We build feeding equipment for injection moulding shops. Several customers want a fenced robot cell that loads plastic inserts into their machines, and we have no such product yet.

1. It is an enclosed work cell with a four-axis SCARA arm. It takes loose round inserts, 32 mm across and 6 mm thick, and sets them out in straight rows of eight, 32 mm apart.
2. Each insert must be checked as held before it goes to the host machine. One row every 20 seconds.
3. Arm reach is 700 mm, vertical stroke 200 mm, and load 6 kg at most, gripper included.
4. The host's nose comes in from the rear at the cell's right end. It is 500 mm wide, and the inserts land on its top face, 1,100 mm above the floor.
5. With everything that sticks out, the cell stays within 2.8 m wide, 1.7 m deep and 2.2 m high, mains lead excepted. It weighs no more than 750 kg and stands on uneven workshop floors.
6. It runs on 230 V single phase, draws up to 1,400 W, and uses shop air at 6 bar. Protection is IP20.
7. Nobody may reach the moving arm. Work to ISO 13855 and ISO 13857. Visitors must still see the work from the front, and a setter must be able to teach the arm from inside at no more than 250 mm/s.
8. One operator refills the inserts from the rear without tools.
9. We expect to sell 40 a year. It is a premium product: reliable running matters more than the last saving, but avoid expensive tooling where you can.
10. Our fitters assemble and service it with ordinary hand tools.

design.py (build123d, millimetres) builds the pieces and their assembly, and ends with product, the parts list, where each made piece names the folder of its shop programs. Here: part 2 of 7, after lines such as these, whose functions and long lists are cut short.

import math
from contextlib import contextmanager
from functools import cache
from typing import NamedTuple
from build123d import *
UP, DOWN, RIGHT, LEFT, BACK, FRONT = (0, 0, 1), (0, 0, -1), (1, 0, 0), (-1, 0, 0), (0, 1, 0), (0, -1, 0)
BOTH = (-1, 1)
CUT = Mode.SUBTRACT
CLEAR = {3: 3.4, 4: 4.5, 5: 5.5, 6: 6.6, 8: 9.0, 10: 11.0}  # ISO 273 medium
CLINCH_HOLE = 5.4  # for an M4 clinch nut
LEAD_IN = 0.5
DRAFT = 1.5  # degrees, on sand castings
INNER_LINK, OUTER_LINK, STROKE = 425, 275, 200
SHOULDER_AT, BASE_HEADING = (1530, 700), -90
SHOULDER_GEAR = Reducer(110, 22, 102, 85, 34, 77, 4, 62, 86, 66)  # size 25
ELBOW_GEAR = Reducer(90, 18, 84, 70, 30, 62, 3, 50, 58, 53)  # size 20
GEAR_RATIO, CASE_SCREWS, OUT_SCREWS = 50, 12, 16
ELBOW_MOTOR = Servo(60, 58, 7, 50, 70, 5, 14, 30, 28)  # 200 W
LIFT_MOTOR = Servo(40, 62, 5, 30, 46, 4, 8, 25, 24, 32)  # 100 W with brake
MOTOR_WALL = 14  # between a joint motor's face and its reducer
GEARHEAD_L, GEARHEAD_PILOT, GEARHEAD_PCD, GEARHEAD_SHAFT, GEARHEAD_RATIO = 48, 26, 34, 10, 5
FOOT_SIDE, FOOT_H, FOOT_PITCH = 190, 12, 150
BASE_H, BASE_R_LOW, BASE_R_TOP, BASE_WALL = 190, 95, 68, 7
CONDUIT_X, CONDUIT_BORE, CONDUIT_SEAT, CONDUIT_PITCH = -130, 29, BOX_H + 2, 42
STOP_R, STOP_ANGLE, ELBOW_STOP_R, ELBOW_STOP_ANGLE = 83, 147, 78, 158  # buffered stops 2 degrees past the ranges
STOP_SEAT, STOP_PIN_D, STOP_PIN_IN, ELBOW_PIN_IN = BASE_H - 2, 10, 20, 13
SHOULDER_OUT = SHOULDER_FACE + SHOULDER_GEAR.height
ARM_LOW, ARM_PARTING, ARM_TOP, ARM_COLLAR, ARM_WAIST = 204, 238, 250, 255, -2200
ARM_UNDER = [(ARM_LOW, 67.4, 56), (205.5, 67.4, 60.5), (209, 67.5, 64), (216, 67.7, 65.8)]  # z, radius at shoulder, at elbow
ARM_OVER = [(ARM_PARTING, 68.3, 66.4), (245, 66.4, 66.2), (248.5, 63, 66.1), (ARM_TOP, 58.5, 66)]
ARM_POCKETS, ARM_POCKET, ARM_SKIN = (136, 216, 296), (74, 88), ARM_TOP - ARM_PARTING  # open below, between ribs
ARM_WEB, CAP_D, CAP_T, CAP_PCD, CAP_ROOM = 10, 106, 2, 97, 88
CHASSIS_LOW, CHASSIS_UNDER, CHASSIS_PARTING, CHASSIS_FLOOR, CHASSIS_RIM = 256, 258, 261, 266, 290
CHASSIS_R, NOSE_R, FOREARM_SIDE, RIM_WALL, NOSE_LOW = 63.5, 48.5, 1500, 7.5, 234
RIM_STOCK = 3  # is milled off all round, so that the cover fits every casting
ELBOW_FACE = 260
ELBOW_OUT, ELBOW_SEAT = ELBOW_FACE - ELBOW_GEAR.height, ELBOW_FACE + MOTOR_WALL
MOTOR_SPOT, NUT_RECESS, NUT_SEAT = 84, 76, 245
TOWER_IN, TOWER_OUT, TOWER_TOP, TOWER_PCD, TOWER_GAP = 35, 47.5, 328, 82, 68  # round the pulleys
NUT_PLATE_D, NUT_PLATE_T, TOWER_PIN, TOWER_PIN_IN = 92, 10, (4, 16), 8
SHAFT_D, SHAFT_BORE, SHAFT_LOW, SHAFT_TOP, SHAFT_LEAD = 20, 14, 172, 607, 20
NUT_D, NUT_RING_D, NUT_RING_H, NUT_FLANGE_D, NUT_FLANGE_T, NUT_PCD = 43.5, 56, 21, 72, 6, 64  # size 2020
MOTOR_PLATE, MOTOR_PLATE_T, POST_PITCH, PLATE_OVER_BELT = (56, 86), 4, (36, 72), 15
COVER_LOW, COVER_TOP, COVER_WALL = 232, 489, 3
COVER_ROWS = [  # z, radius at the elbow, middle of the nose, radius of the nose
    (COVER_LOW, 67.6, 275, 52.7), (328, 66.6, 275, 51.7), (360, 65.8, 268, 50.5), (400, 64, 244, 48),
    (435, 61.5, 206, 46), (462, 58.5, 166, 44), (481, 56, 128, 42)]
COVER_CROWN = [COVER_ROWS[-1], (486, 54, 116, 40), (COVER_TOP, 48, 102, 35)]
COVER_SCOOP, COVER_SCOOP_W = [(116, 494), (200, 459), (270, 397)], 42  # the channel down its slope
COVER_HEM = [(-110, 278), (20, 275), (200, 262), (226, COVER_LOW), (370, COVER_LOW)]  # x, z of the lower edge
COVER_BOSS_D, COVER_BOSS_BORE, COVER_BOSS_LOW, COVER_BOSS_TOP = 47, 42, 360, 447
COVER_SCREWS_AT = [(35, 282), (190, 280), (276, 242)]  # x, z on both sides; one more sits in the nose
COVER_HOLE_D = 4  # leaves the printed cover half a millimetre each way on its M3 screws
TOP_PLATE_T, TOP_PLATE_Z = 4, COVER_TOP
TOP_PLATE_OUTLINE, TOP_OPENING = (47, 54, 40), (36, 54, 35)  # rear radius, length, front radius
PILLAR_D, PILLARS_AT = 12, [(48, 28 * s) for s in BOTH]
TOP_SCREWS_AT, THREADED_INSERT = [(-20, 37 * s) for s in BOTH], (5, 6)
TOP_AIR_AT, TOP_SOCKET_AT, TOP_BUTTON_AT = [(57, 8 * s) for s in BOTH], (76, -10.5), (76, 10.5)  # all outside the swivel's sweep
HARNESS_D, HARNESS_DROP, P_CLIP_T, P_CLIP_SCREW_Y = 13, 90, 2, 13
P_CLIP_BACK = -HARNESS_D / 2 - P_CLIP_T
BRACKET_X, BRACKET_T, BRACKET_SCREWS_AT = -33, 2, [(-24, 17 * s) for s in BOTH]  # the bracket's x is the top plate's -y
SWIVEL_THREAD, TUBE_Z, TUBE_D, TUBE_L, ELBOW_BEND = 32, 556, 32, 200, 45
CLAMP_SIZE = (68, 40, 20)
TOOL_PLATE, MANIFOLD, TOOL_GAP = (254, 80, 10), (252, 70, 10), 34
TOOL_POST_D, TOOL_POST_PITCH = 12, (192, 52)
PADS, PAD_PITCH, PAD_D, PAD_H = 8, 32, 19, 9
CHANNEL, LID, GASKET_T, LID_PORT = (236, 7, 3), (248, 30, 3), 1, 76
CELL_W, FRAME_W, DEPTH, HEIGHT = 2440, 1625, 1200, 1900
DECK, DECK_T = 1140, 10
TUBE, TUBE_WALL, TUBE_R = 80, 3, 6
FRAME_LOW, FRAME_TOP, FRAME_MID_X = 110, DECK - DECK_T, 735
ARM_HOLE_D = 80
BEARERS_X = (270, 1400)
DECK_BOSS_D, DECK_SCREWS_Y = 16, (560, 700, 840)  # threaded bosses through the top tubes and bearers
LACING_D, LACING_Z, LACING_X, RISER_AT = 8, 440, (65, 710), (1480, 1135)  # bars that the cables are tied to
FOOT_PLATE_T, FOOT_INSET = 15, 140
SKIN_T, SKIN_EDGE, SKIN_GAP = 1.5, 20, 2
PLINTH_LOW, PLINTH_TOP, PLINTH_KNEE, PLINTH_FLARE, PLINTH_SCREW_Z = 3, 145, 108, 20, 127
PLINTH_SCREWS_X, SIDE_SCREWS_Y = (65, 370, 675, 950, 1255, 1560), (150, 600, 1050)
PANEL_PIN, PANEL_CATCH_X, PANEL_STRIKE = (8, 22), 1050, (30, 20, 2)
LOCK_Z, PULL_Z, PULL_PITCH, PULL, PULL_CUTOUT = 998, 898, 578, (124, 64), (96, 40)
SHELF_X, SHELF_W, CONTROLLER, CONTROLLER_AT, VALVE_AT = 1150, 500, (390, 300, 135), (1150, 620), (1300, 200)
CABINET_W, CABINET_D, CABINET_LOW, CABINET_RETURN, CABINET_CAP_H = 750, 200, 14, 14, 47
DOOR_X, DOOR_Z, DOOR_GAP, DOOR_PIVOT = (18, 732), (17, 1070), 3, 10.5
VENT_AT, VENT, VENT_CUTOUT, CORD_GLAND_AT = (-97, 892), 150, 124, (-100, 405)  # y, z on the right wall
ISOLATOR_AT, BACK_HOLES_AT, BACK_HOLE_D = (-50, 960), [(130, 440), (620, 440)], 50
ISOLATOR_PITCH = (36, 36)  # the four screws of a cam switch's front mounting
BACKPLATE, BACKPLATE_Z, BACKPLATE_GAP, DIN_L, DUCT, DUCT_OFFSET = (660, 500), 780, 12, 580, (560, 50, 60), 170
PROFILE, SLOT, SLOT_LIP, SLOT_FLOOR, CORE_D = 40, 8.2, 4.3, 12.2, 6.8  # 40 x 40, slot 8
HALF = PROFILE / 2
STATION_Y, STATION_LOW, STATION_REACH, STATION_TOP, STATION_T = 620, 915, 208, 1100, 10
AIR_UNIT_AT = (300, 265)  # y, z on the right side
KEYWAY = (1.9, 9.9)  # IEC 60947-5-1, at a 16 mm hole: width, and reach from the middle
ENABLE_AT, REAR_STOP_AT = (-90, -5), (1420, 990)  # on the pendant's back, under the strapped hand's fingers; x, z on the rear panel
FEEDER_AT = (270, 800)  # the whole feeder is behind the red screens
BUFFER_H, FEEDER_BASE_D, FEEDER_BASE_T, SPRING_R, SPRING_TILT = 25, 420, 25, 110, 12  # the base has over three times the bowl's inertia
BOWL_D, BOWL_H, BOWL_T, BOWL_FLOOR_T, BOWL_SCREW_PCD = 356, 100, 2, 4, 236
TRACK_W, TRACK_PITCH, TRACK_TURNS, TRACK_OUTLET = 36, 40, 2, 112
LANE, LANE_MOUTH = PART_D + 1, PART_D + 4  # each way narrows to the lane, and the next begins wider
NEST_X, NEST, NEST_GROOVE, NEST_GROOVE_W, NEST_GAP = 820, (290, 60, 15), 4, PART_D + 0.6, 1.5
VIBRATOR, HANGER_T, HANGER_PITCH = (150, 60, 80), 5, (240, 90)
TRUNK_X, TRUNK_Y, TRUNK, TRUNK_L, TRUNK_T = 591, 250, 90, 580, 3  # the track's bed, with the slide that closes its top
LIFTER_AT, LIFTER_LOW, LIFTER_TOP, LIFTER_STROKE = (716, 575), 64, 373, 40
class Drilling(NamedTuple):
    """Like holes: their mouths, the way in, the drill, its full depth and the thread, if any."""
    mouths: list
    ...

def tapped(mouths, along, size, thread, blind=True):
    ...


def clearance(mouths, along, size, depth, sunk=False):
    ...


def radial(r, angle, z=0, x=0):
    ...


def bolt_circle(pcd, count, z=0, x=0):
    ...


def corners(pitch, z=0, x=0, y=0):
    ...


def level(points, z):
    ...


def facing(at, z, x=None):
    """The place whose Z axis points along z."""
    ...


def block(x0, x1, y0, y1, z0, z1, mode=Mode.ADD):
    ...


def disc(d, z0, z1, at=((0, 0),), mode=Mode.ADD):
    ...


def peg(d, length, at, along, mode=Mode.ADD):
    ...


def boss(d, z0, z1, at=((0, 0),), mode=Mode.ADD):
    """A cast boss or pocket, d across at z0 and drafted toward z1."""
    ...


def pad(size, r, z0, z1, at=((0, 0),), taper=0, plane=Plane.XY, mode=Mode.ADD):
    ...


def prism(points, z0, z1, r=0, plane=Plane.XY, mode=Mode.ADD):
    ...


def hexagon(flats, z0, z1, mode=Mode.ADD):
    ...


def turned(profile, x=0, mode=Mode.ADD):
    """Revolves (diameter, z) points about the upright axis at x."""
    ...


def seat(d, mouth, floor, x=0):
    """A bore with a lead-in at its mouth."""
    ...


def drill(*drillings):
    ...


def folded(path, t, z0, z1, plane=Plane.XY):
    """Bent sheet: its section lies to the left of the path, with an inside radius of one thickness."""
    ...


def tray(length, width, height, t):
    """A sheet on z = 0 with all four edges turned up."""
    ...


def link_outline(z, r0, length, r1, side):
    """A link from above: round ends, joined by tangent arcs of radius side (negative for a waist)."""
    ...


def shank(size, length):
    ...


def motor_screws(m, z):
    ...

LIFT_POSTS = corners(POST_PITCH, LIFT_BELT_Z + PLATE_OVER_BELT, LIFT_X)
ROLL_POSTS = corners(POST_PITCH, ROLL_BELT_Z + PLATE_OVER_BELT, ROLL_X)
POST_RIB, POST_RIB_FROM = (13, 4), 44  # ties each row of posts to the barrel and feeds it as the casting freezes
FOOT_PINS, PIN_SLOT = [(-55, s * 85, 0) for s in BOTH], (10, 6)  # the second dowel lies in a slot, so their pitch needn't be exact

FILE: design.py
def make_conduit_flange():
    with BuildPart() as p:
        pad((54, 54), 6, 0, 4)
        disc(42, 4, 34)
        disc(CONDUIT_BORE + 6, 0, 34, mode=CUT)
        disc(CLEAR[4], 0, 4, corners((CONDUIT_PITCH, CONDUIT_PITCH)), CUT)
    return p.part


# ---------------------------------------------------------------- arm: inner link
ARM_HOLES = {
    "shoulder": clearance(bolt_circle(SHOULDER_GEAR.out_pcd, OUT_SCREWS, SHOULDER_OUT), UP, 4, ARM_WEB),
    "elbow cap": tapped(bolt_circle(CAP_PCD, 3, ARM_LOW + CAP_T, INNER_LINK), UP, 3, 8),
    "dog": tapped([(STOP_R, 0, ARM_LOW)], UP, 10, 23),
    "elbow": clearance(bolt_circle(ELBOW_GEAR.out_pcd, OUT_SCREWS, ELBOW_OUT, INNER_LINK), DOWN, 3, ARM_WEB),
    "shoulder cap": tapped(bolt_circle(CAP_PCD, 3, ARM_TOP - CAP_T), DOWN, 3, 8),
    "fixture": clearance(corners((ARM_POCKETS[2] - ARM_POCKETS[0] + 50, 60), ARM_TOP, ARM_POCKETS[1]), DOWN, 5, ARM_SKIN),  # hold it on the mill
    "stops": Drilling([radial(ELBOW_STOP_R, s * ELBOW_STOP_ANGLE, ARM_TOP, INNER_LINK) for s in BOTH], DOWN, STOP_PIN_D, ELBOW_PIN_IN + 1, True)}
ARM_PILOT = 5  # depth of each reducer's register


@cache
def inner_arm_casting():
    under, over = ([link_outline(z, r0, INNER_LINK, r1, ARM_WAIST) for z, r0, r1 in rows] for rows in (ARM_UNDER, ARM_OVER))
    with BuildPart() as p:
        loft(under)
        loft([under[-1], over[0]])
        loft(over)
        boss(2 * ARM_UNDER[0][1] - 0.6, ARM_LOW, BASE_H + 1)
        boss(2 * ARM_OVER[-1][2] - 0.6, ARM_TOP, ARM_COLLAR, [(INNER_LINK, 0)])
        pad(ARM_POCKET, 12, ARM_LOW, ARM_TOP - ARM_SKIN, [(x, 0) for x in ARM_POCKETS], 2, mode=CUT)
        fillet(p.edges().filter_by_position(Axis.Z, ARM_TOP - ARM_SKIN - 0.01, ARM_TOP - ARM_SKIN + 0.01), 3)
    return p.part


def make_inner_arm():
    elbow = [(INNER_LINK, 0)]
    with BuildPart() as p:
        add(inner_arm_casting())
        disc(SHOULDER_GEAR.case_d + 6, BASE_H, SHOULDER_OUT - ARM_PILOT, mode=CUT)
        seat(SHOULDER_GEAR.out_d, SHOULDER_OUT - ARM_PILOT, SHOULDER_OUT)
        disc(CAP_ROOM, SHOULDER_OUT + ARM_WEB, ARM_TOP, mode=CUT)
        disc(CAP_D + 0.6, ARM_TOP - CAP_T, ARM_TOP, mode=CUT)
        disc(ELBOW_GEAR.case_d + 6, ELBOW_OUT + ARM_PILOT, ARM_COLLAR, elbow, CUT)
        seat(ELBOW_GEAR.out_d, ELBOW_OUT + ARM_PILOT, ELBOW_OUT, INNER_LINK)
        disc(CAP_ROOM, ARM_LOW, ELBOW_OUT - ARM_WEB, elbow, CUT)
        disc(CAP_D + 0.6, ARM_LOW, ARM_LOW + CAP_T, elbow, CUT)
        drill(*ARM_HOLES.values())
    return p.part


CAP_HOLES = clearance(bolt_circle(CAP_PCD, 3, CAP_T), DOWN, 3, CAP_T)


def make_joint_cap():
    with BuildPart() as p:
        disc(CAP_D, 0, CAP_T)
        drill(CAP_HOLES)
    return p.part


# ---------------------------------------------------------------- arm: forearm
def chassis_outline(z, grow=0):
    lean = abs(z - CHASSIS_PARTING) * math.tan(math.radians(DRAFT))
    return link_outline(z, CHASSIS_R + grow - lean, OUTER_LINK, NOSE_R + grow - lean, FOREARM_SIDE + grow - lean)


def flank_spot(x, y, z):
    """The point of the cover's skirt that is nearest to x, y at that height, and the way into it."""
    (z0, r0, length, r1), (z1, r_up, *_) = COVER_ROWS[:2]
    lean = (r0 - r_up) * (z - z0) / (z1 - z0) - 0.05
    point = link_outline(z, r0 - lean, length, r1 - lean, FOREARM_SIDE).wire().closest_points(Vertex(x, y, z))[0]
    return tuple(point), tuple((point - Vector(x, y, z)).normalized())


COVER_SPOTS = [flank_spot(x, s * 70, z) for x, z in COVER_SCREWS_AT for s in BOTH] + [flank_spot(2 * OUTER_LINK, 0, COVER_SCREWS_AT[-1][1])]
TOWER_SCREWS = [radial(TOWER_PCD / 2, a) for a in (-105, -45, 45, 105)]
TOWER_PINS = [radial(TOWER_PCD / 2, 75 * s) for s in BOTH]  # 4 H7; they put the screw nut on the spline nut's axis
CHASSIS_HOLES = {
    "reducer": tapped(bolt_circle(ELBOW_GEAR.case_pcd, CASE_SCREWS, ELBOW_FACE), UP, 3, 8.5),
    "nut": tapped(bolt_circle(NUT_PCD, 6, NUT_SEAT, OUTER_LINK), UP, 4, 12),
    "dog": Drilling([(ELBOW_STOP_R, 0, CHASSIS_UNDER)], UP, STOP_PIN_D, ELBOW_PIN_IN + 1, True),
    "motor": tapped(motor_screws(ELBOW_MOTOR, ELBOW_SEAT), DOWN, 5, MOTOR_WALL, False),
    "pillars": tapped(level(PILLARS_AT, CHASSIS_RIM), DOWN, 6, 14),
    "roll posts": tapped(ROLL_POSTS, DOWN, 4, 10),
    "lift posts": tapped(LIFT_POSTS, DOWN, 4, 10),
    "tower pins": Drilling([(OUTER_LINK + x, y, TOWER_TOP) for x, y, _ in TOWER_PINS], DOWN, TOWER_PIN[0], TOWER_PIN_IN + 2, True),
    "tower": tapped([(OUTER_LINK + x, y, TOWER_TOP) for x, y, _ in TOWER_SCREWS], DOWN, 4, 12)}
COVER_TAPS = [tapped([tuple(Vector(at) + Vector(way) * COVER_WALL)], way, 3, 8) for at, way in COVER_SPOTS]


@cache
def chassis_casting(stock=0):
    """A tray with the elbow's barrel, the motor posts and the tower round the pulleys; stock stands on what is faced."""
    nose, slope = [(OUTER_LINK, 0)], math.tan(math.radians(DRAFT))
    with BuildPart() as tower:
        boss(2 * TOWER_OUT, CHASSIS_FLOOR, TOWER_TOP + stock, nose)
        boss(2 * (TOWER_IN + (TOWER_TOP + 5 - CHASSIS_FLOOR) * slope), TOWER_TOP + 5, CHASSIS_FLOOR, nose, CUT)
        pad((60, 2 * TOWER_GAP), 3, TOWER_TOP + 5, CHASSIS_FLOOR, [(OUTER_LINK - 47, 0)], DRAFT, mode=CUT)
        pad((30, TOWER_GAP), 3, TOWER_TOP + 5, CHASSIS_FLOOR, [(OUTER_LINK - 25, 0)], DRAFT, mode=CUT)
    with BuildPart() as p:
        loft([chassis_outline(z, RIM_STOCK) for z in (CHASSIS_UNDER, CHASSIS_PARTING, CHASSIS_RIM)], ruled=True)
        extrude(chassis_outline(CHASSIS_RIM, -RIM_WALL), CHASSIS_FLOOR - CHASSIS_RIM, dir=UP, taper=DRAFT, mode=CUT)
        boss(2 * CHASSIS_R - 1, CHASSIS_UNDER, CHASSIS_LOW - stock)
        boss(2 * CHASSIS_R - 3, CHASSIS_FLOOR, ELBOW_SEAT + 2)
        pad((40, 2 * CHASSIS_R - 7), 2, CHASSIS_FLOOR, ELBOW_SEAT + 2, [(30, 0)], DRAFT)
        boss(2 * (NOSE_R + RIM_STOCK) - 0.4, CHASSIS_UNDER, NOSE_LOW, nose)
        boss(22, CHASSIS_FLOOR, ELBOW_SEAT + 4, [(ELBOW_STOP_R, 0)])
        boss(17, CHASSIS_FLOOR, CHASSIS_RIM + stock, PILLARS_AT)
        pad((LIFT_POSTS[-1][0] - POST_RIB_FROM, POST_RIB[0]), 3, CHASSIS_FLOOR, CHASSIS_FLOOR + POST_RIB[1],
            [((LIFT_POSTS[-1][0] + POST_RIB_FROM) / 2, s * POST_PITCH[1] / 2) for s in BOTH], DRAFT)
        for posts in (ROLL_POSTS, LIFT_POSTS):
            boss(15, CHASSIS_FLOOR, posts[0][2] + stock, posts)
        add(tower.part)
    return p.part


def chassis_rim(z):
    return link_outline(z, CHASSIS_R, OUTER_LINK, NOSE_R, FOREARM_SIDE)


def make_forearm_chassis():
    with BuildPart() as p:
        add(chassis_casting())
        extrude(chassis_rim(NOSE_LOW - 1), TOWER_TOP - NOSE_LOW + 2, dir=UP, mode=Mode.INTERSECT)
        seat(ELBOW_GEAR.case_d, CHASSIS_LOW, ELBOW_FACE)
        disc(MOTOR_SPOT, ELBOW_SEAT, CHASSIS_RIM, mode=CUT)
        seat(ELBOW_MOTOR.pilot_d, ELBOW_SEAT, ELBOW_FACE)
        disc(NUT_RECESS, NOSE_LOW, NUT_SEAT, [(OUTER_LINK, 0)], CUT)
        seat(NUT_RING_D, NUT_SEAT, CHASSIS_FLOOR, OUTER_LINK)
        drill(*CHASSIS_HOLES.values(), *COVER_TAPS)
    return p.part


NUT_PLATE_HOLES = (clearance(level(TOWER_SCREWS, NUT_PLATE_T), DOWN, 4, NUT_PLATE_T), tapped(bolt_circle(NUT_PCD, 6, NUT_PLATE_T), DOWN, 4, NUT_PLATE_T, False),
                   Drilling(level(TOWER_PINS, NUT_PLATE_T), DOWN, TOWER_PIN[0], NUT_PLATE_T))


def make_nut_plate():
    with BuildPart() as p:
        disc(NUT_PLATE_D, 0, NUT_PLATE_T)
        chamfer(p.edges().sort_by(Axis.Z)[-1], LEAD_IN)
        seat(NUT_RING_D, NUT_PLATE_T, 0)
        drill(*NUT_PLATE_HOLES)
    return p.part


def motor_plate(pilot):
    """Slotted, so that the plate slides to tension its belt"""
    with BuildSketch() as outline:
        RectangleRounded(*MOTOR_PLATE, 4)
        Circle(pilot / 2 + 0.15, mode=CUT)
        with Locations(*corners(POST_PITCH)):
            SlotCenterToCenter(4, CLEAR[4], mode=CUT)
    extrude(outline.sketch, MOTOR_PLATE_T)


LIFT_PLATE_TAPS = tapped(motor_screws(LIFT_MOTOR, MOTOR_PLATE_T), DOWN, 4, MOTOR_PLATE_T, False)
ROLL_PLATE_HOLES = clearance(bolt_circle(GEARHEAD_PCD, 4), UP, 4, MOTOR_PLATE_T)


def make_lift_motor_plate():
    with BuildPart() as p:
        motor_plate(LIFT_MOTOR.pilot_d)
        drill(LIFT_PLATE_TAPS)
    return p.part


def make_roll_motor_plate():
    with BuildPart() as p:
        motor_plate(GEARHEAD_PILOT)
        drill(ROLL_PLATE_HOLES)
    return p.part


PILLAR_L = TOP_PLATE_Z - CHASSIS_RIM
PILLAR_TAPS = (tapped([(0, 0, 0)], UP, 6, 12), tapped([(0, 0, PILLAR_L)], DOWN, 4, 10))


def post(d, length, taps):
    with BuildPart() as p:
        disc(d, 0, length)
        drill(*taps)
    return p.part


def make_pillar_clip():
    with BuildPart() as p:
        disc(PILLAR_D + 3, -5, 5)
        block(-5, 5, 0, PILLAR_D / 2 + 6, -5, 5)
        block(-2.5, 2.5, PILLAR_D / 2 + 2.5, PILLAR_D / 2 + 4.5, -5, 5, CUT)
        disc(PILLAR_D, -5, 5, mode=CUT)
        block(-5.3, 5.3, -PILLAR_D, 0, -5, 5, CUT)
    return p.part


def make_pillar():
    return post(PILLAR_D, PILLAR_L, PILLAR_TAPS)


TOP_PLATE_HOLES = (clearance(level(PILLARS_AT, TOP_PLATE_T), DOWN, 4, TOP_PLATE_T, True), tapped([(y, -x, TOP_PLATE_T) for x, y in BRACKET_SCREWS_AT], DOWN, 4, TOP_PLATE_T, False))
SWIVEL_TAP = tapped([(0, 0, TOP_PLATE_T)], DOWN, SWIVEL_THREAD, TOP_PLATE_T, False)


def make_top_plate():
    """Lies on the cover and lifts off with the conduit, whose two plugs then come up through the opening."""
    with BuildPart() as p:
        extrude(link_outline(0, *TOP_PLATE_OUTLINE, FOREARM_SIDE), TOP_PLATE_T, dir=UP)
        disc(CLEAR[4], 0, TOP_PLATE_T, TOP_SCREWS_AT, CUT)
        disc(10.2, 0, TOP_PLATE_T, TOP_AIR_AT, CUT)
        disc(12.2, 0, TOP_PLATE_T, [TOP_SOCKET_AT, TOP_BUTTON_AT], CUT)
        drill(*TOP_PLATE_HOLES, SWIVEL_TAP)
    return p.part


BRACKET_NUT = Drilling([(BRACKET_X - BRACKET_T, 0, P_CLIP_SCREW_Y - HARNESS_DROP)], RIGHT, CLINCH_HOLE, BRACKET_T)
BRACKET_HOLES = clearance(level(BRACKET_SCREWS_AT, 0), DOWN, 4, BRACKET_T)


def make_cable_bracket():
    """Hangs under the top plate beside the elbow's axis, and holds the far end of the harness's loop"""
    foot_x, foot_y = BRACKET_SCREWS_AT[1]
    with BuildPart() as p:
        folded([(BRACKET_X, -HARNESS_DROP - 4), (BRACKET_X, -BRACKET_T), (foot_x, -BRACKET_T)], BRACKET_T, -7, 7, Plane.XZ)
        pad((10, 2 * foot_y + 10), 4.5, -BRACKET_T, 0, [(foot_x, 0)])
        drill(BRACKET_NUT, BRACKET_HOLES)
    return p.part


def make_harness_clamp():
    with BuildPart() as p:
        disc(HARNESS_D + 2 * P_CLIP_T, -6, 6)
        block(P_CLIP_BACK, P_CLIP_BACK + P_CLIP_T, 0, P_CLIP_SCREW_Y + 6, -6, 6)
        disc(HARNESS_D, -6, 6, mode=CUT)
        peg(CLEAR[4], P_CLIP_T, (P_CLIP_BACK, P_CLIP_SCREW_Y, 0), RIGHT, CUT)
    return p.part


def make_threaded_insert():
    with BuildPart() as p:
        disc(THREADED_INSERT[0], -THREADED_INSERT[1], 0)
        disc(4, -THREADED_INSERT[1], 0, mode=CUT)
    return p.part


def cover_skin(wall=0):
    """The cover's outside as a solid, or with its wall the room inside."""
    def sections(rows):
        return [link_outline(z - wall * (z > 380), r0 - wall, x, r1 - wall, FOREARM_SIDE - wall) for z, r0, x, r1 in rows]

    half, boss_d = COVER_SCOOP_W / 2 + wall, COVER_BOSS_BORE if wall else COVER_BOSS_D
    with BuildPart() as scoop:
        with BuildSketch(Plane.XZ):
            with BuildLine():
                floor = ThreePointArc(*[(x - 0.7 * wall, z - 0.7 * wall) for x, z in COVER_SCOOP])
                Polyline(floor @ 1, ((floor @ 1).X, (floor @ 0).Y), floor @ 0)
            make_face()
        extrude(amount=2 * half, both=True)
        prism([(1 - half, 390), (half - 1, 390), (half + 1, 500), (-half - 1, 500)], 0, OUTER_LINK, plane=Plane.YZ, mode=Mode.INTERSECT)
    with BuildPart() as p:
        for rows in (COVER_ROWS[:2], COVER_ROWS[1:], COVER_CROWN):
            loft(sections(rows))
        add(scoop.part, mode=CUT)
        turned([(0, COVER_BOSS_LOW), (boss_d + 5, COVER_BOSS_LOW), (boss_d, COVER_BOSS_TOP), (0, COVER_BOSS_TOP)], OUTER_LINK)
        if wall:
            extrude(link_outline(COVER_TOP - wall, *TOP_OPENING, FOREARM_SIDE), wall, dir=UP)
            boss(2 * THREADED_INSERT[0], COVER_TOP, COVER_TOP - THREADED_INSERT[1] - 1, TOP_SCREWS_AT, CUT)
    return p.part


def below_hem(low, mode=Mode.ADD):
    prism([(COVER_HEM[0][0], low), (COVER_HEM[-1][0], low), *COVER_HEM[::-1]], -110, 110, plane=Plane.XZ, mode=mode)


COVER_HOLES = [*(Drilling([at], way, COVER_HOLE_D, COVER_WALL) for at, way in COVER_SPOTS), Drilling(level(TOP_SCREWS_AT, COVER_TOP), DOWN, THREADED_INSERT[0], THREADED_INSERT[1] + 1)]


def make_forearm_cover():
    outside, room = cover_skin(), cover_skin(COVER_WALL)
    with BuildPart() as p:
        add(outside)
        add(room, mode=CUT)
        below_hem(0, CUT)
        drill(*(h._replace(depth=h.depth + 1) for h in COVER_HOLES))
    return p.part


TUBE_RISE = TUBE_Z - TOP_PLATE_Z - TOP_PLATE_T
TUBE_START = ELBOW_BEND + 5
ELBOW_TAPS = tapped([(-TUBE_START - run, 0, TUBE_RISE - 23) for run in (7, 18)], UP, 3, 8, False)  # threads for the set screws that grip the tube
COUPLING_TAPS = tapped([(-23, 0, -run) for run in (7, 18)], RIGHT, 3, 8, False)


def make_swivel_socket():
    with BuildPart() as p:
        turned([(27, -10), (32, -10), (32, 0), (50, 0), (50, 6), (36, 6), (36, 10), (40, 10), (40, 14), (27, 14)])
    return p.part


def tube_lip(z0, z1):
    """A fitting's bore narrows before the tube's end"""
    return [(CONDUIT_BORE - 2 * (0 < k < 3), z0 + (z1 - z0) * k / 3) for k in range(4)]


def make_swivel_elbow():
    """Turns on its socket about the elbow's axis; its mouth points along -x."""
    centre = (-ELBOW_BEND, 0, TUBE_RISE - ELBOW_BEND)
    with BuildPart() as throat:
        turned([(0, 0), *tube_lip(0, TUBE_START - ELBOW_BEND), (0, TUBE_START - ELBOW_BEND)])
    with BuildPart() as p:
        turned([(36.1, 6.05), (48, 6.05), (48, centre[2]), (CONDUIT_BORE, centre[2]), (CONDUIT_BORE, 14.05), (40.1, 14.05), (40.1, 9.95), (36.1, 9.95)])
        with BuildSketch(Plane.XY.offset(centre[2])):
            Circle(22)
            Rectangle(47, 4)  # the rib along its seam
            Circle(CONDUIT_BORE / 2, mode=CUT)
        revolve(axis=Axis(centre, FRONT), revolution_arc=90)
        for angle in (28, 58):  # hoop ribs
            with BuildSketch(Plane(Pos(centre) * Rot(0, -angle, 0) * Pos(ELBOW_BEND, 0, 0))):
                Circle(24)
                Circle(21, mode=CUT)
            revolve(axis=Axis(centre, FRONT), revolution_arc=5)
        peg(46, 30, (-ELBOW_BEND, 0, TUBE_RISE), LEFT)
        with Locations(facing((-ELBOW_BEND, 0, TUBE_RISE), LEFT)):
            add(throat.part, mode=CUT)
        peg(TUBE_D + 0.2, 30, (-TUBE_START, 0, TUBE_RISE), LEFT, CUT)
        drill(ELBOW_TAPS)
    return p.part


def make_cable_tube():
    """Of the same insulating polyamide as its fittings, whose lips keep the wires off its sawn ends."""
    with BuildPart() as p:
        disc(TUBE_D, 0, TUBE_L)
        disc(CONDUIT_BORE, 0, TUBE_L, mode=CUT)
    return p.part


def make_conduit_coupling():
    with BuildPart() as p:
        turned([(TUBE_D + 0.2, -25), (46, -25), (46, 10), (42, 25), (CONDUIT_BORE + 6, 25), (CONDUIT_BORE + 6, 3), *tube_lip(3, 0), (TUBE_D + 0.2, 0)])
        drill(COUPLING_TAPS)
    return p.part


# ---------------------------------------------------------------- suction tool
CLAMP_SLIT, CLAMP_SCREW_X = 2, 18
CLAMP_FEET = [(-26, -12), (-26, 12), (27, -12)]  # the jaw at +y stays free
CLAMP_HOLES = {
    "feet": clearance(level(CLAMP_FEET, CLAMP_SIZE[2]), DOWN, 5, CLAMP_SIZE[2]),
    "heads": Drilling(level(CLAMP_FEET, CLAMP_SIZE[2]), DOWN, 9.5, 8),
    "jaw": clearance([(CLAMP_SCREW_X, CLAMP_SIZE[1] / 2, CLAMP_SIZE[2] / 2)], FRONT, 5, CLAMP_SIZE[1] / 2),
    "relief": Drilling([(-CLAMP_SIZE[0] / 2, 0, CLAMP_SIZE[2] / 2)], RIGHT, CLEAR[6], 10, True),
    "set screw": tapped([(-CLAMP_SIZE[0] / 2, 0, CLAMP_SIZE[2] / 2)], RIGHT, 6, (CLAMP_SIZE[0] - SHAFT_D) / 2 + 1, False),
    "thread": tapped([(CLAMP_SCREW_X, -CLAMP_SIZE[1] / 2, CLAMP_SIZE[2] / 2)], BACK, 5, CLAMP_SIZE[1] / 2, False)}


def make_tool_clamp():
    with BuildPart() as p:
        pad(CLAMP_SIZE, 3, 0, CLAMP_SIZE[2])
        seat(SHAFT_D, CLAMP_SIZE[2], 0)
        block(0, CLAMP_SIZE[0], -CLAMP_SLIT / 2, CLAMP_SLIT / 2, 0, CLAMP_SIZE[2], CUT)
        drill(*CLAMP_HOLES.values())
    return p.part


EJECTOR, EJECTOR_SCREWS = (30, 60, 20), [(0, s * 25) for s in BOTH]
TOOL_PLATE_HOLES = (tapped(level(CLAMP_FEET, TOOL_PLATE[2]), DOWN, 5, TOOL_PLATE[2], False), tapped(level(EJECTOR_SCREWS, TOOL_PLATE[2]), DOWN, 3, TOOL_PLATE[2], False),
                    clearance(corners(TOOL_POST_PITCH, TOOL_PLATE[2]), DOWN, 5, TOOL_PLATE[2], True))


def make_tool_plate():
    with BuildPart() as p:
        pad(TOOL_PLATE, 20, 0, TOOL_PLATE[2])
        disc(SHAFT_BORE, 0, TOOL_PLATE[2], mode=CUT)
        drill(*TOOL_PLATE_HOLES)
    return p.part


TOOL_POST_TAPS = (tapped([(0, 0, 0)], UP, 5, 12), tapped([(0, 0, TOOL_GAP)], DOWN, 5, 12))


def make_tool_post():
    return post(TOOL_POST_D, TOOL_GAP, TOOL_POST_TAPS)


PADS_AT = [((k - (PADS - 1) / 2) * PAD_PITCH, 0, 0) for k in range(PADS)]
LID_SCREWS = [(x, s * 10) for x in (-114, -40, 40, 114) for s in BOTH]

MANIFOLD_HOLES = {"lid": tapped(level(LID_SCREWS, MANIFOLD[2]), DOWN, 3, MANIFOLD[2], False), "pads": tapped(PADS_AT, UP, 5, MANIFOLD[2] - CHANNEL[2], False),
                  "posts": clearance(corners(TOOL_POST_PITCH), UP, 5, MANIFOLD[2], True)}
LID_TAPS = tapped([(s * LID_PORT, 0, LID[2]) for s in BOTH], DOWN, 5, LID[2], False)


def make_pad_manifold():
    with BuildPart() as p:
        pad(MANIFOLD, 6, 0, MANIFOLD[2])
        with BuildSketch(Plane.XY.offset(MANIFOLD[2])):
            SlotOverall(*CHANNEL[:2])
        extrude(amount=-CHANNEL[2], mode=CUT)
        drill(*MANIFOLD_HOLES.values())
    return p.part


def make_manifold_gasket():
    with BuildPart() as p:
        pad(LID, 3, 0, GASKET_T)
        disc(CHANNEL[1], 0, GASKET_T, LID_TAPS.mouths, CUT)
        disc(CLEAR[3], 0, GASKET_T, LID_SCREWS, CUT)
    return p.part


def make_manifold_lid():
    with BuildPart() as p:
        pad(LID, 3, 0, LID[2])
        disc(CLEAR[3], 0, LID[2], LID_SCREWS, CUT)
        drill(LID_TAPS)
    return p.part


def make_suction_pad():
    with BuildPart() as p:
        turned([(2, -5), (5, -5), (5, 0), (PAD_D - 3, 0), (PAD_D - 3, 5), (PAD_D, PAD_H), (PAD_D - 2, PAD_H), (2, 6)])
    return p.part


def make_ejector():
    with BuildPart() as p:
        pad(EJECTOR, 3, -EJECTOR[2], 0)
        disc(2.5, -14, 0, mode=CUT)
        peg(3, EJECTOR[0], (-EJECTOR[0] / 2, 0, -14), RIGHT, CUT)
        disc(CLEAR[3], -EJECTOR[2], 0, EJECTOR_SCREWS, CUT)
    return p.part


def make_air_elbow():
    """M5 push-in elbow; the hose leaves along +x."""
    with BuildPart() as p:
        disc(5, -3, 0)
        hexagon(9, 0, 4)
        disc(8.6, 4, 19)
        peg(8, 12, (0, 0, 14), RIGHT)
        disc(2.2, -3, 15, mode=CUT)
        peg(2.5, 12, (0, 0, 14), RIGHT, CUT)
    return p.part


# ---------------------------------------------------------------- frame
class Member(NamedTuple):
    """A sawn length along z, from 0."""
    length: float
    holes: tuple = ()
    mitres: tuple = (0, 0)
    closed: bool = False


def wall_taps(face, spots, size=5):
    """Threads in one wall of a frame tube, which bear more than their A2 screws; spots are (across, along)."""
    return tapped([(face[0] * TUBE / 2 + abs(face[1]) * a, face[1] * TUBE / 2 + abs(face[0]) * a, z) for a, z in spots], tuple(-v for v in face), size, TUBE_WALL, False)


LOW_RAIL_Z, TOP_RAIL_Z = FRAME_LOW + TUBE / 2, FRAME_TOP - TUBE / 2
OPENING_Z, OPENING_X = (FRAME_LOW + TUBE, FRAME_TOP - TUBE), (FRAME_MID_X + TUBE / 2, FRAME_W - TUBE)
SKIN_SCREWS_Z, REAR_SCREWS_X = (LOW_RAIL_Z + 20, TOP_RAIL_Z - 20), (120, 580, 1045, 1505)
DECK_SCREWS_X, CABINET_SCREWS_X, PANEL_PINS_X = (200, FRAME_W / 2, FRAME_W - 200), (PLINTH_SCREWS_X[0], PLINTH_SCREWS_X[2]), (850, 1470)
SHELF_SCREWS_X = (SHELF_X - 200, SHELF_X + 200)
PLINTH_DROP = PLINTH_SCREW_Z - LOW_RAIL_Z
LOW_RAIL_HOLES = (wall_taps(RIGHT, [(0, x) for x in SHELF_SCREWS_X]), Drilling([(-TUBE / 2, 0, x) for x in (FOOT_INSET, FRAME_W - FOOT_INSET)], RIGHT, 18, TUBE_WALL))
LONG_BOSS_HOLES, CROSS_BOSS_HOLES = (Drilling([(TUBE / 2, 0, z) for z in spots], LEFT, DECK_BOSS_D, TUBE) for spots in (DECK_SCREWS_X, [y - TUBE for y in DECK_SCREWS_Y]))
PANEL_CATCH_SCREWS = [(s * 20, TUBE / 2) for s in BOTH]
FRAME_TUBES = {  # a rail's own x points up
    "Front top tube": Member(FRAME_W, (LONG_BOSS_HOLES, wall_taps(BACK, [(-20, x) for x in CABINET_SCREWS_X]), wall_taps(LEFT, [(0, PANEL_CATCH_X + x) for x, _ in PANEL_CATCH_SCREWS])), (-45, 45)),
    "Rear top tube": Member(FRAME_W, (LONG_BOSS_HOLES, wall_taps(FRONT, [(-20, x) for x in REAR_SCREWS_X])), (-45, 45)),
    "Front low tube": Member(FRAME_W, (*LOW_RAIL_HOLES, wall_taps(BACK, [(PLINTH_DROP, x) for x in (*CABINET_SCREWS_X, *PLINTH_SCREWS_X[3:])]), wall_taps(RIGHT, [(28, x) for x in PANEL_PINS_X]))),
    "Rear low tube": Member(FRAME_W, (*LOW_RAIL_HOLES, wall_taps(FRONT, [(PLINTH_DROP, x) for x in REAR_SCREWS_X] + [(20, x) for x in REAR_SCREWS_X]))),
    "Side top tube": Member(DEPTH - 2 * TUBE, (CROSS_BOSS_HOLES, wall_taps(BACK, [(-20, y - TUBE) for y in SIDE_SCREWS_Y]))),
    "Side low tube": Member(DEPTH - 2 * TUBE, (wall_taps(BACK, [(a, y - TUBE) for y in SIDE_SCREWS_Y for a in (PLINTH_DROP, 20)]),)),
    "Deck bearer": Member(DEPTH - 2 * TUBE, (CROSS_BOSS_HOLES,)),
    "Corner tube": Member(FRAME_TOP - OPENING_Z[0], mitres=(0, 45)),
    "Middle tube": Member(OPENING_Z[1] - OPENING_Z[0]),
    "Station tube": Member(OPENING_Z[1] - OPENING_Z[0], tuple(Drilling([(s * TUBE / 2, 0, STATION_LOW - OPENING_Z[0])], (-s, 0, 0), d, TUBE_WALL) for s, d in zip(BOTH, (16, CLEAR[8]))))}


def make_frame_tube(name):
    m = FRAME_TUBES[name]
    with BuildPart() as p:
        pad((TUBE, TUBE), TUBE_R, 0, m.length)
        pad((TUBE - 2 * TUBE_WALL,) * 2, TUBE_R - TUBE_WALL, 0, m.length, mode=CUT)
        if m.mitres[0]:
            split(bisect_by=Plane((0, 0, TUBE / 2), z_dir=(1, 0, 1)))
        if m.mitres[1]:
            split(bisect_by=Plane((0, 0, m.length - TUBE / 2), z_dir=(1, 0, -1)))
        drill(*m.holes)
    return p.part


LACING_BARS = {"Level lacing bar": DEPTH - 2 * TUBE, "Upright lacing bar": OPENING_Z[1] - OPENING_Z[0]}


def make_lacing_bar(name):
    return post(LACING_D, LACING_BARS[name], ())


DECK_BOSS_TAP = tapped([(0, 0, TUBE)], DOWN, 8, 20)
DECK_BOSSES = {  # x, y of those in each tube
    "Front top tube-1": [(x, TUBE / 2) for x in DECK_SCREWS_X], "Rear top tube-1": [(x, DEPTH - TUBE / 2) for x in DECK_SCREWS_X],
    "Side top tube-1": [(TUBE / 2, DEPTH - y) for y in DECK_SCREWS_Y], "Side top tube-2": [(FRAME_W - TUBE / 2, y) for y in DECK_SCREWS_Y],
    **{f"Deck bearer-{k}": [(x, y) for y in DECK_SCREWS_Y] for k, x in enumerate(BEARERS_X, 1)}}


def make_deck_boss():
    return post(DECK_BOSS_D, TUBE, [DECK_BOSS_TAP])  # welded to both walls of its tube and dressed flush


FOOT_PLATE_TAP = tapped([(0, 0, FOOT_PLATE_T)], DOWN, 16, FOOT_PLATE_T, False)


def make_foot_plate():
    with BuildPart() as p:
        pad((100, 60), 4, 0, FOOT_PLATE_T)
        drill(FOOT_PLATE_TAP)
    return p.part


def make_machine_foot():
    with BuildPart() as p:
        turned([(0, 0), (78, 0), (78, 12), (30, 24), (16, 24), (16, 135), (0, 135)])
        hexagon(24, 24, 36)
    return p.part


SILL_SCREWS_X = (140, 700, 1100, 1500)
ARM_BOLTS = corners((FOOT_PITCH, FOOT_PITCH), DECK_T, *SHOULDER_AT)
ARM_PINS = [(SHOULDER_AT[0] + y, SHOULDER_AT[1] - x, DECK_T) for x, y, _ in FOOT_PINS]
BUFFERS_AT = bolt_circle(FEEDER_BASE_D - 50, 4)
TRACK_R = (BOWL_D - TRACK_W) / 2
TRACK_Y = FEEDER_AT[1] - (BOWL_D - LANE) / 2
NEST_STOP = NEST[0] - 25  # the middle of the first part in the row
ROW_MID = NEST_STOP - (PADS - 1) * PAD_PITCH / 2
SHOE_X, SHOE_SCREWS = NEST_X - NEST_GAP, [(-20, s * 29) for s in BOTH]
TRUNK_SCREWS, CHUTE_LEGS_X = [(0, 50), (0, TRUNK_L - 50)], (475, 700)
LIFTER_FEET = [(0, s * 10, 0) for s in BOTH]
ARM_CABLE_HOLE, FEEDER_CABLE_HOLE, LIFTER_CABLE_HOLE, GUARD_CABLE_HOLE = (1492, 1075), (470, 480), (785, 560), (500, 1080)
DECK_HOLES = (
    clearance(level(sum(DECK_BOSSES.values(), []), DECK_T), DOWN, 8, DECK_T, True),
    tapped([(x, y, DECK_T) for x in SILL_SCREWS_X for y in (HALF, DEPTH - HALF)], DOWN, 5, DECK_T, False),
    tapped(ARM_BOLTS + [(FEEDER_AT[0] + x, FEEDER_AT[1] + y, DECK_T) for x, y, _ in BUFFERS_AT], DOWN, 8, DECK_T, False),
    tapped(level([(SHOE_X + x, TRACK_Y + y) for x, y in SHOE_SCREWS] + [(TRUNK_X + x, TRUNK_Y + y) for x, y in TRUNK_SCREWS]
                 + [(x - 20, TRACK_Y + 32) for x in CHUTE_LEGS_X], DECK_T), DOWN, 5, DECK_T, False),
    clearance([(LIFTER_AT[0] + x, LIFTER_AT[1] + y, DECK_T) for x, y, _ in LIFTER_FEET], DOWN, 5, DECK_T),
    tapped(corners(HANGER_PITCH, DECK_T, NEST_X + ROW_MID, TRACK_Y), DOWN, 6, DECK_T, False))
DECK_PIN_HOLES = Drilling(ARM_PINS, DOWN, 6, DECK_T)  # 6 H7


def make_deck():
    with BuildPart() as p:
        pad((FRAME_W, DEPTH), 2, 0, DECK_T, [(FRAME_W / 2, DEPTH / 2)])
        disc(BACK_HOLE_D, 0, DECK_T, [FEEDER_CABLE_HOLE, LIFTER_CABLE_HOLE, GUARD_CABLE_HOLE], CUT)
        disc(ARM_HOLE_D, 0, DECK_T, [ARM_CABLE_HOLE], CUT)
        pad([v + 2 * NEST_GAP for v in NEST], 2, 0, DECK_T, [(NEST_X + NEST[0] / 2, TRACK_Y)], mode=CUT)  # the nest shakes in it
        drill(*DECK_HOLES, DECK_PIN_HOLES)
    return p.part


def make_cable_bush(d):
    with BuildPart() as p:
        turned([(d - 6, -10), (d - 1, -10), (d, -8), (d, 0), (d + 8, 0), (d + 8, 2), (d - 4, 2), (d - 6, 0)])
    return p.part


SKIN_Z = (PLINTH_TOP + 1, TOP_RAIL_Z)
SIDE_GLANDS_AT = [(380, 935), (STATION_Y - 70, 950)]  # y, z: the host's cable and the station's hose
AIR_UNIT_SCREWS = [(AIR_UNIT_AT[0] + s * 40, AIR_UNIT_AT[1] + 32) for s in BOTH]


def keyways(z0, z1, spots):
    """For the lugs of the switches that are worked or released by turning."""
    for x, y in spots:
        block(x, x + KEYWAY[1], y - KEYWAY[0] / 2, y + KEYWAY[0] / 2, z0, z1, CUT)


def skin_panel(length, screws_at):
    pad((length - 2 * (PROFILE + SKIN_GAP), SKIN_Z[1] - SKIN_Z[0]), 3, 0, SKIN_T, [(length / 2, sum(SKIN_Z) / 2)])
    disc(CLEAR[5] + 1, 0, SKIN_T, [(a, z) for a in screws_at for z in SKIN_SCREWS_Z], CUT)


def make_rear_panel():
    with BuildPart() as p:
        skin_panel(FRAME_W, REAR_SCREWS_X)
        disc(16.2, 0, SKIN_T, [MAINS_GLAND_AT, REAR_STOP_AT], CUT)
        keyways(0, SKIN_T, [REAR_STOP_AT])
        pad((120, 6), 2.5, 0, SKIN_T, [(SHELF_X + i * 140, z + 16 * k) for i in (-1, 0, 1) for z in (260, 900) for k in range(5)], mode=CUT)
    return p.part


MAINS_GLAND_AT = (130, 440)


def make_left_panel():
    with BuildPart() as p:
        skin_panel(DEPTH, SIDE_SCREWS_Y)
    return p.part


def make_right_panel():
    with BuildPart() as p:
        skin_panel(DEPTH, SIDE_SCREWS_Y)
        disc(CLEAR[8], 0, SKIN_T, [(STATION_Y, STATION_LOW)], CUT)
        disc(CLEAR[5], 0, SKIN_T, AIR_UNIT_SCREWS, CUT)
        disc(16.2, 0, SKIN_T, SIDE_GLANDS_AT, CUT)
    return p.part


def plinth(x0, x1, screws_at):
    """A flared skirt along x; it lies on y = 0, stands out toward -y and widens to meet its neighbour at a corner."""
    spread = 0 if x0 else PLINTH_FLARE
    folded([(-PLINTH_FLARE, PLINTH_LOW), (0, PLINTH_KNEE), (0, PLINTH_TOP)], SKIN_T, x0 - spread, x1 + PLINTH_FLARE, Plane.YZ)
    prism([(x0 - spread, 0), (x1 + PLINTH_FLARE, 0), (x1, PLINTH_KNEE - 4), (x1, PLINTH_TOP), (x0, PLINTH_TOP), (x0, PLINTH_KNEE - 4)], -1, 2 * PLINTH_FLARE, plane=Plane.XZ, mode=Mode.INTERSECT)
    drill(Drilling([(x, 0, PLINTH_SCREW_Z) for x in screws_at], FRONT, CLEAR[5] + 1, SKIN_T))


def make_front_plinth():
    with BuildPart() as p:
        plinth(CABINET_W + SKIN_GAP, FRAME_W, PLINTH_SCREWS_X[3:])
        block(CABINET_W, CABINET_W + 18, -2 * PLINTH_FLARE, 1, 0, CABINET_LOW + SKIN_GAP, CUT)  # clears the cabinet's flared floor
    return p.part


def make_plinth_corner():
    """Laps over the front plinth's end, under the corner tube."""
    with BuildPart() as p:
        plinth(FRAME_W - TUBE, FRAME_W, PLINTH_SCREWS_X[-1:])
    return p.part


def make_rear_plinth():
    with BuildPart() as p:
        plinth(0, FRAME_W, REAR_SCREWS_X)
    return p.part


AIR_HOLE_AT = (420, 70)


def make_side_plinth():
    with BuildPart() as p:
        plinth(0, DEPTH, SIDE_SCREWS_Y)
        lean = Vector(0, PLINTH_FLARE, PLINTH_KNEE - PLINTH_LOW).normalized()
        out = Vector(0, -lean.Z, lean.Y)
        peg(18, 10, Vector(AIR_HOLE_AT[0], 0, PLINTH_KNEE) - lean * (PLINTH_KNEE - AIR_HOLE_AT[1]) - out * 3, out, CUT)
    return p.part


def make_left_plinth():
    """Its front end turns in behind the cabinet and closes the flare."""
    end = DEPTH - 1
    with BuildPart() as p:
        plinth(0, DEPTH, SIDE_SCREWS_Y)
        block(end, DEPTH + 2 * PLINTH_FLARE, -2 * PLINTH_FLARE, 1, 0, PLINTH_TOP + 1, CUT)
        prism([(0, PLINTH_LOW + 1), (0, PLINTH_KNEE - 4), (-SKIN_T, PLINTH_KNEE - 4), (-PLINTH_FLARE - SKIN_T / 2, PLINTH_LOW + 1)], end - SKIN_T, end, plane=Plane.YZ)
    return p.part


SERVICE_SIZE = (OPENING_X[1] - OPENING_X[0] - 2 * SKIN_GAP, OPENING_Z[1] - OPENING_Z[0] - 2 * SKIN_GAP)
SERVICE_MID = (sum(OPENING_X) / 2, sum(OPENING_Z) / 2)
SERVICE_PIN_HOLES = Drilling([(x - SERVICE_MID[0], SERVICE_SIZE[1] / 2, 12) for x in PANEL_PINS_X], FRONT, PANEL_PIN[0] + 1.5, SKIN_T)


def make_service_panel():
    """Its own y points down."""
    with BuildPart() as p:
        tray(*SERVICE_SIZE, SKIN_EDGE, SKIN_T)
        pad(PULL_CUTOUT, 3, 0, SKIN_T, [(s * PULL_PITCH / 2, SERVICE_MID[1] - PULL_Z) for s in BOTH], mode=CUT)
        disc(22.3, 0, SKIN_T, [(0, SERVICE_MID[1] - LOCK_Z)], CUT)
        drill(SERVICE_PIN_HOLES)
    return p.part


def make_panel_pin():
    """Its collar carries the service panel, and its taper finds the hole"""
    d, h = PANEL_PIN
    with BuildPart() as p:
        turned([*shank(5, 8), (5, 0), (d, 0), (d, h - 8), (3, h), (0, h)])
        hexagon(11, 0, SKIN_GAP)
    return p.part


def make_panel_catch():
    """A magnet under the top tube: it keeps the unlocked panel upright until it is pulled"""
    with BuildPart() as p:
        pad((54, 20), 3, -4, 0, [(0, TUBE / 2)])
        block(-12, 12, TUBE / 2 - 10, TUBE / 2 + 10, -12, -4)
        block(-12, 12, SKIN_T + PANEL_STRIKE[2], TUBE / 2 + 10, -26, -12)
        disc(CLEAR[5], -4, 0, PANEL_CATCH_SCREWS, CUT)
    return p.part


def make_panel_strike():
    with BuildPart() as p:
        pad(PANEL_STRIKE, 2, 0, PANEL_STRIKE[2])
    return p.part


def barbs(span, length):
    """Two catches that snap behind a stainless skin, in a cut-out span wide."""
    for s in BOTH:
        prism([(s * (span / 2 - 1), -SKIN_T), (s * (span / 2 + 0.5), -SKIN_T), (s * (span / 2 - 1), -9)][::s], -length / 2, length / 2, plane=Plane.YZ)


def make_recessed_pull():
    with BuildPart() as p:
        pad(PULL, 4, 0, 3)
        chamfer(p.edges().group_by(Axis.Z)[-1], 1.5)
        pad((PULL_CUTOUT[0] - 0.4, PULL_CUTOUT[1] - 0.4), 3, -18, 0)
        barbs(PULL_CUTOUT[1], 30)
        pad((PULL_CUTOUT[0] - 4, PULL_CUTOUT[1] - 4), 2, -16, 0, mode=CUT)
        pad((PULL_CUTOUT[0] - 8, PULL_CUTOUT[1] - 12), 2, 0, 3, [(0, -2)], mode=CUT)
    return p.part


CAM_PLAY = 0.6  # behind the keeper
CAM_Z, CAM_T, CAM_REACH = -SKIN_EDGE - 2 - CAM_PLAY, 3, 49


def cam_spindle(top):
    disc(13.9, CAM_Z, top)
    block(-4, 4, -4, 4, CAM_Z - CAM_T + 0.2, CAM_Z)
    disc(5, CAM_Z - CAM_T, CAM_Z + 9, mode=CUT)


def make_lock_barrel():
    with BuildPart() as p:
        turned([(14, CAM_Z + 0.1), (22, CAM_Z + 0.1), (22, 0), (30, 0), (27, 5), (19, 5), (19, 0), (14, 0)])
    return p.part


def make_lock_plug():
    with BuildPart() as p:
        cam_spindle(0)
        disc(18.8, 0, 1)
        prism([radial(6, 90 + 120 * k)[:2] for k in range(3)], 1, 5, 1)
    return p.part


def make_latch_cam():
    with BuildPart() as p:
        pad((CAM_REACH + 11, 20), 6, 0, CAM_T, [((CAM_REACH - 11) / 2, 0)])
        block(-4.1, 4.1, -4.1, 4.1, 0, CAM_T, CUT)
    return p.part


def make_keeper():
    """Stops a door from behind, and its cam closes behind it"""
    with BuildPart() as p:
        folded([(0, 28), (0, 0), (32, 0)], 2, -30, 30)
    return p.part


CONTROLLER_SCREWS = corners((CONTROLLER[0] + 24, CONTROLLER[1] - 60))
VALVE_SCREWS = [(0, s * 24, 0) for s in BOTH]
SHELF_HOLES = clearance([(at[0] - SHELF_X + x, at[1] + y, 2) for at, spots in ((CONTROLLER_AT, CONTROLLER_SCREWS), (VALVE_AT, VALVE_SCREWS)) for x, y, _ in spots], DOWN, 5, 2)


def make_controller_shelf():
    with BuildPart() as p:
        folded([(-SHELF_W / 2, 35), (-SHELF_W / 2, 0), (SHELF_W / 2, 0), (SHELF_W / 2, 35)], 2, 25 - DEPTH, -25, Plane.XZ)
        disc(CLEAR[5] + 1, 0, 2, [(x - SHELF_X, y) for x in SHELF_SCREWS_X for y in (TUBE / 2, DEPTH - TUBE / 2)], CUT)
        drill(SHELF_HOLES)
    return p.part


CONTROLLER_SOCKETS = {  # the mouth of each and its size
    **{name: (facing((x, CONTROLLER[1] / 2 + 8, 70), BACK, LEFT), size) for name, x, size in (
        ("mains", -160, (32, 24)), ("safety", -115, (36, 14)), ("network", -75, (18, 16)), ("user", 10, (14, 14)), ("data", 50, (14, 14)), ("motors", 135, (73, 43)))},
    **{name: (facing((CONTROLLER[0] / 2 + 8, y, 95), RIGHT, BACK), (44, 14)) for name, y in (("valve", -80), ("host", -10))}}


def make_arm_controller():
    with BuildPart() as p:
        pad(CONTROLLER[:2], 5, 0, CONTROLLER[2])
        pad((CONTROLLER[0] + 44, CONTROLLER[1] - 30), 5, 0, 3)
        disc(CLEAR[5], 0, 3, CONTROLLER_SCREWS, CUT)
        for mouth, size in CONTROLLER_SOCKETS.values():
            pad(size, 3, -8, 0, plane=Plane(mouth))
        pad((6, 90), 2, CONTROLLER[1] / 2 - 3, CONTROLLER[1], [(14 * k, 68) for k in range(-10, 11)], plane=Plane.XZ, mode=CUT)
    return p.part


def make_valve_block():
    with BuildPart() as p:
        pad((70, 62), 3, 0, 3)
        block(-35, 35, -18, 18, 3, 60)
        disc(CLEAR[5], 0, 3, VALVE_SCREWS, CUT)
    return p.part


def make_air_unit():
    """Shut-off valve and filter regulator in a row along y, the gauge on the regulator's front; x = 0 is the wall."""
    with BuildPart() as p:
        block(0, 3, -52, 52, -20, 42)
        block(3, 36, -8, 8, -16, 16)
        pad((44, 110), 6, -20, 20, [(56, 0)])
        disc(30, 20, 52, [(56, 28)])
        disc(34, 52, 112, [(56, 28)])
        fillet(p.edges().sort_by(Axis.Z)[-1], 6)
        disc(34, -75, -20, [(56, 28)])
        disc(12, -88, -75, [(56, 28)])
        disc(14, -42, -20, [(56, -30)])
        peg(40, 14, (78, 28, 0), RIGHT)
        peg(34, 2, (92, 28, 0), LEFT, CUT)  # the gauge's glass in its bezel
        peg(13, 26, (56, -30, -33), FRONT)  # the shut-off valve's silencer
        prism([radial(14, 60 * k + 30, x=56)[:2] for k in range(6)], 55, 62, plane=Plane.XZ)  # the inlet fitting's hexagon
        peg(20, 134, (56, -67, 0), BACK)
        peg(8, 134, (56, -67, 0), BACK, CUT)  # G1/4 push-in fittings
        drill(clearance([(0, y - AIR_UNIT_AT[0], z - AIR_UNIT_AT[1]) for y, z in AIR_UNIT_SCREWS], RIGHT, 5, 3))
    return p.part


def make_air_knob():
    with BuildPart() as p:
        turned([(0, 0), (42, 0), (42, 12), (35, 15), (33, 42), (0, 42)])
    return p.part


def make_gland():
    with BuildPart() as p:
        turned([(8, -8), (16, -8), (16, 5.5), (21, 5.5), (21, 19), (15, 25), (8, 25)])
        hexagon(19, 0, 3.5)
        disc(8, -8, 25, mode=CUT)
    return p.part


# ---------------------------------------------------------------- switch cabinet
PIVOT = (DOOR_X[1] - DOOR_PIVOT, DOOR_PIVOT - CABINET_D)
HEADER_Z = DOOR_Z[1] + DOOR_GAP
CABINET_SCREWS = [(x, -SKIN_T, z) for x in CABINET_SCREWS_X for z in (PLINTH_SCREW_Z, SKIN_SCREWS_Z[1])]
CAP_SCREWS = [((x, y, DECK - 28), inward) for x, inward in ((0, RIGHT), (CABINET_W, LEFT)) for y in (-40, 40 - CABINET_D)]
BACKPLATE_SCREWS = corners((BACKPLATE[0] - 30, BACKPLATE[1] - 30))
FLOOR_HOLE, HEADER_HOLE = Drilling([(*PIVOT, CABINET_LOW)], DOWN, 5.1, 2), Drilling([(*PIVOT, 0)], UP, 5.1, 2)


def make_cabinet_shell():
    w, d = CABINET_W, CABINET_D
    with BuildPart() as p:
        folded([(w - CABINET_RETURN, -d), (w, -d), (w, 0), (0, 0), (0, -d), (CABINET_RETURN, -d)], SKIN_T, CABINET_LOW, DECK - 2 * SKIN_T)
        pad((VENT_CUTOUT, VENT_CUTOUT), 3, w - 5, w, [VENT_AT], plane=Plane.YZ, mode=CUT)
        peg(16.2, 5, (w, *CORD_GLAND_AT), LEFT, CUT)
        peg(22.3, 5, (0, *ISOLATOR_AT), RIGHT, CUT)
        drill(clearance([(0, y, z) for y, z, _ in corners(ISOLATOR_PITCH, 0, *ISOLATOR_AT)], RIGHT, 4, SKIN_T))
        for at, inward in CAP_SCREWS:
            peg(CLINCH_HOLE, SKIN_T, at, inward, CUT)
        drill(Drilling(CABINET_SCREWS, BACK, CLEAR[5] + 1, SKIN_T), Drilling([(x, 0, z) for x, z in BACK_HOLES_AT], FRONT, BACK_HOLE_D, SKIN_T))
    return p.part


def make_cabinet_floor():
    with BuildPart() as p:
        folded([(-16, 0), (-4, CABINET_LOW - 2), (CABINET_W + 4, CABINET_LOW - 2), (CABINET_W + 16, 0)], 2, 0, CABINET_D + 4, Plane.XZ)
        drill(FLOOR_HOLE)
    return p.part
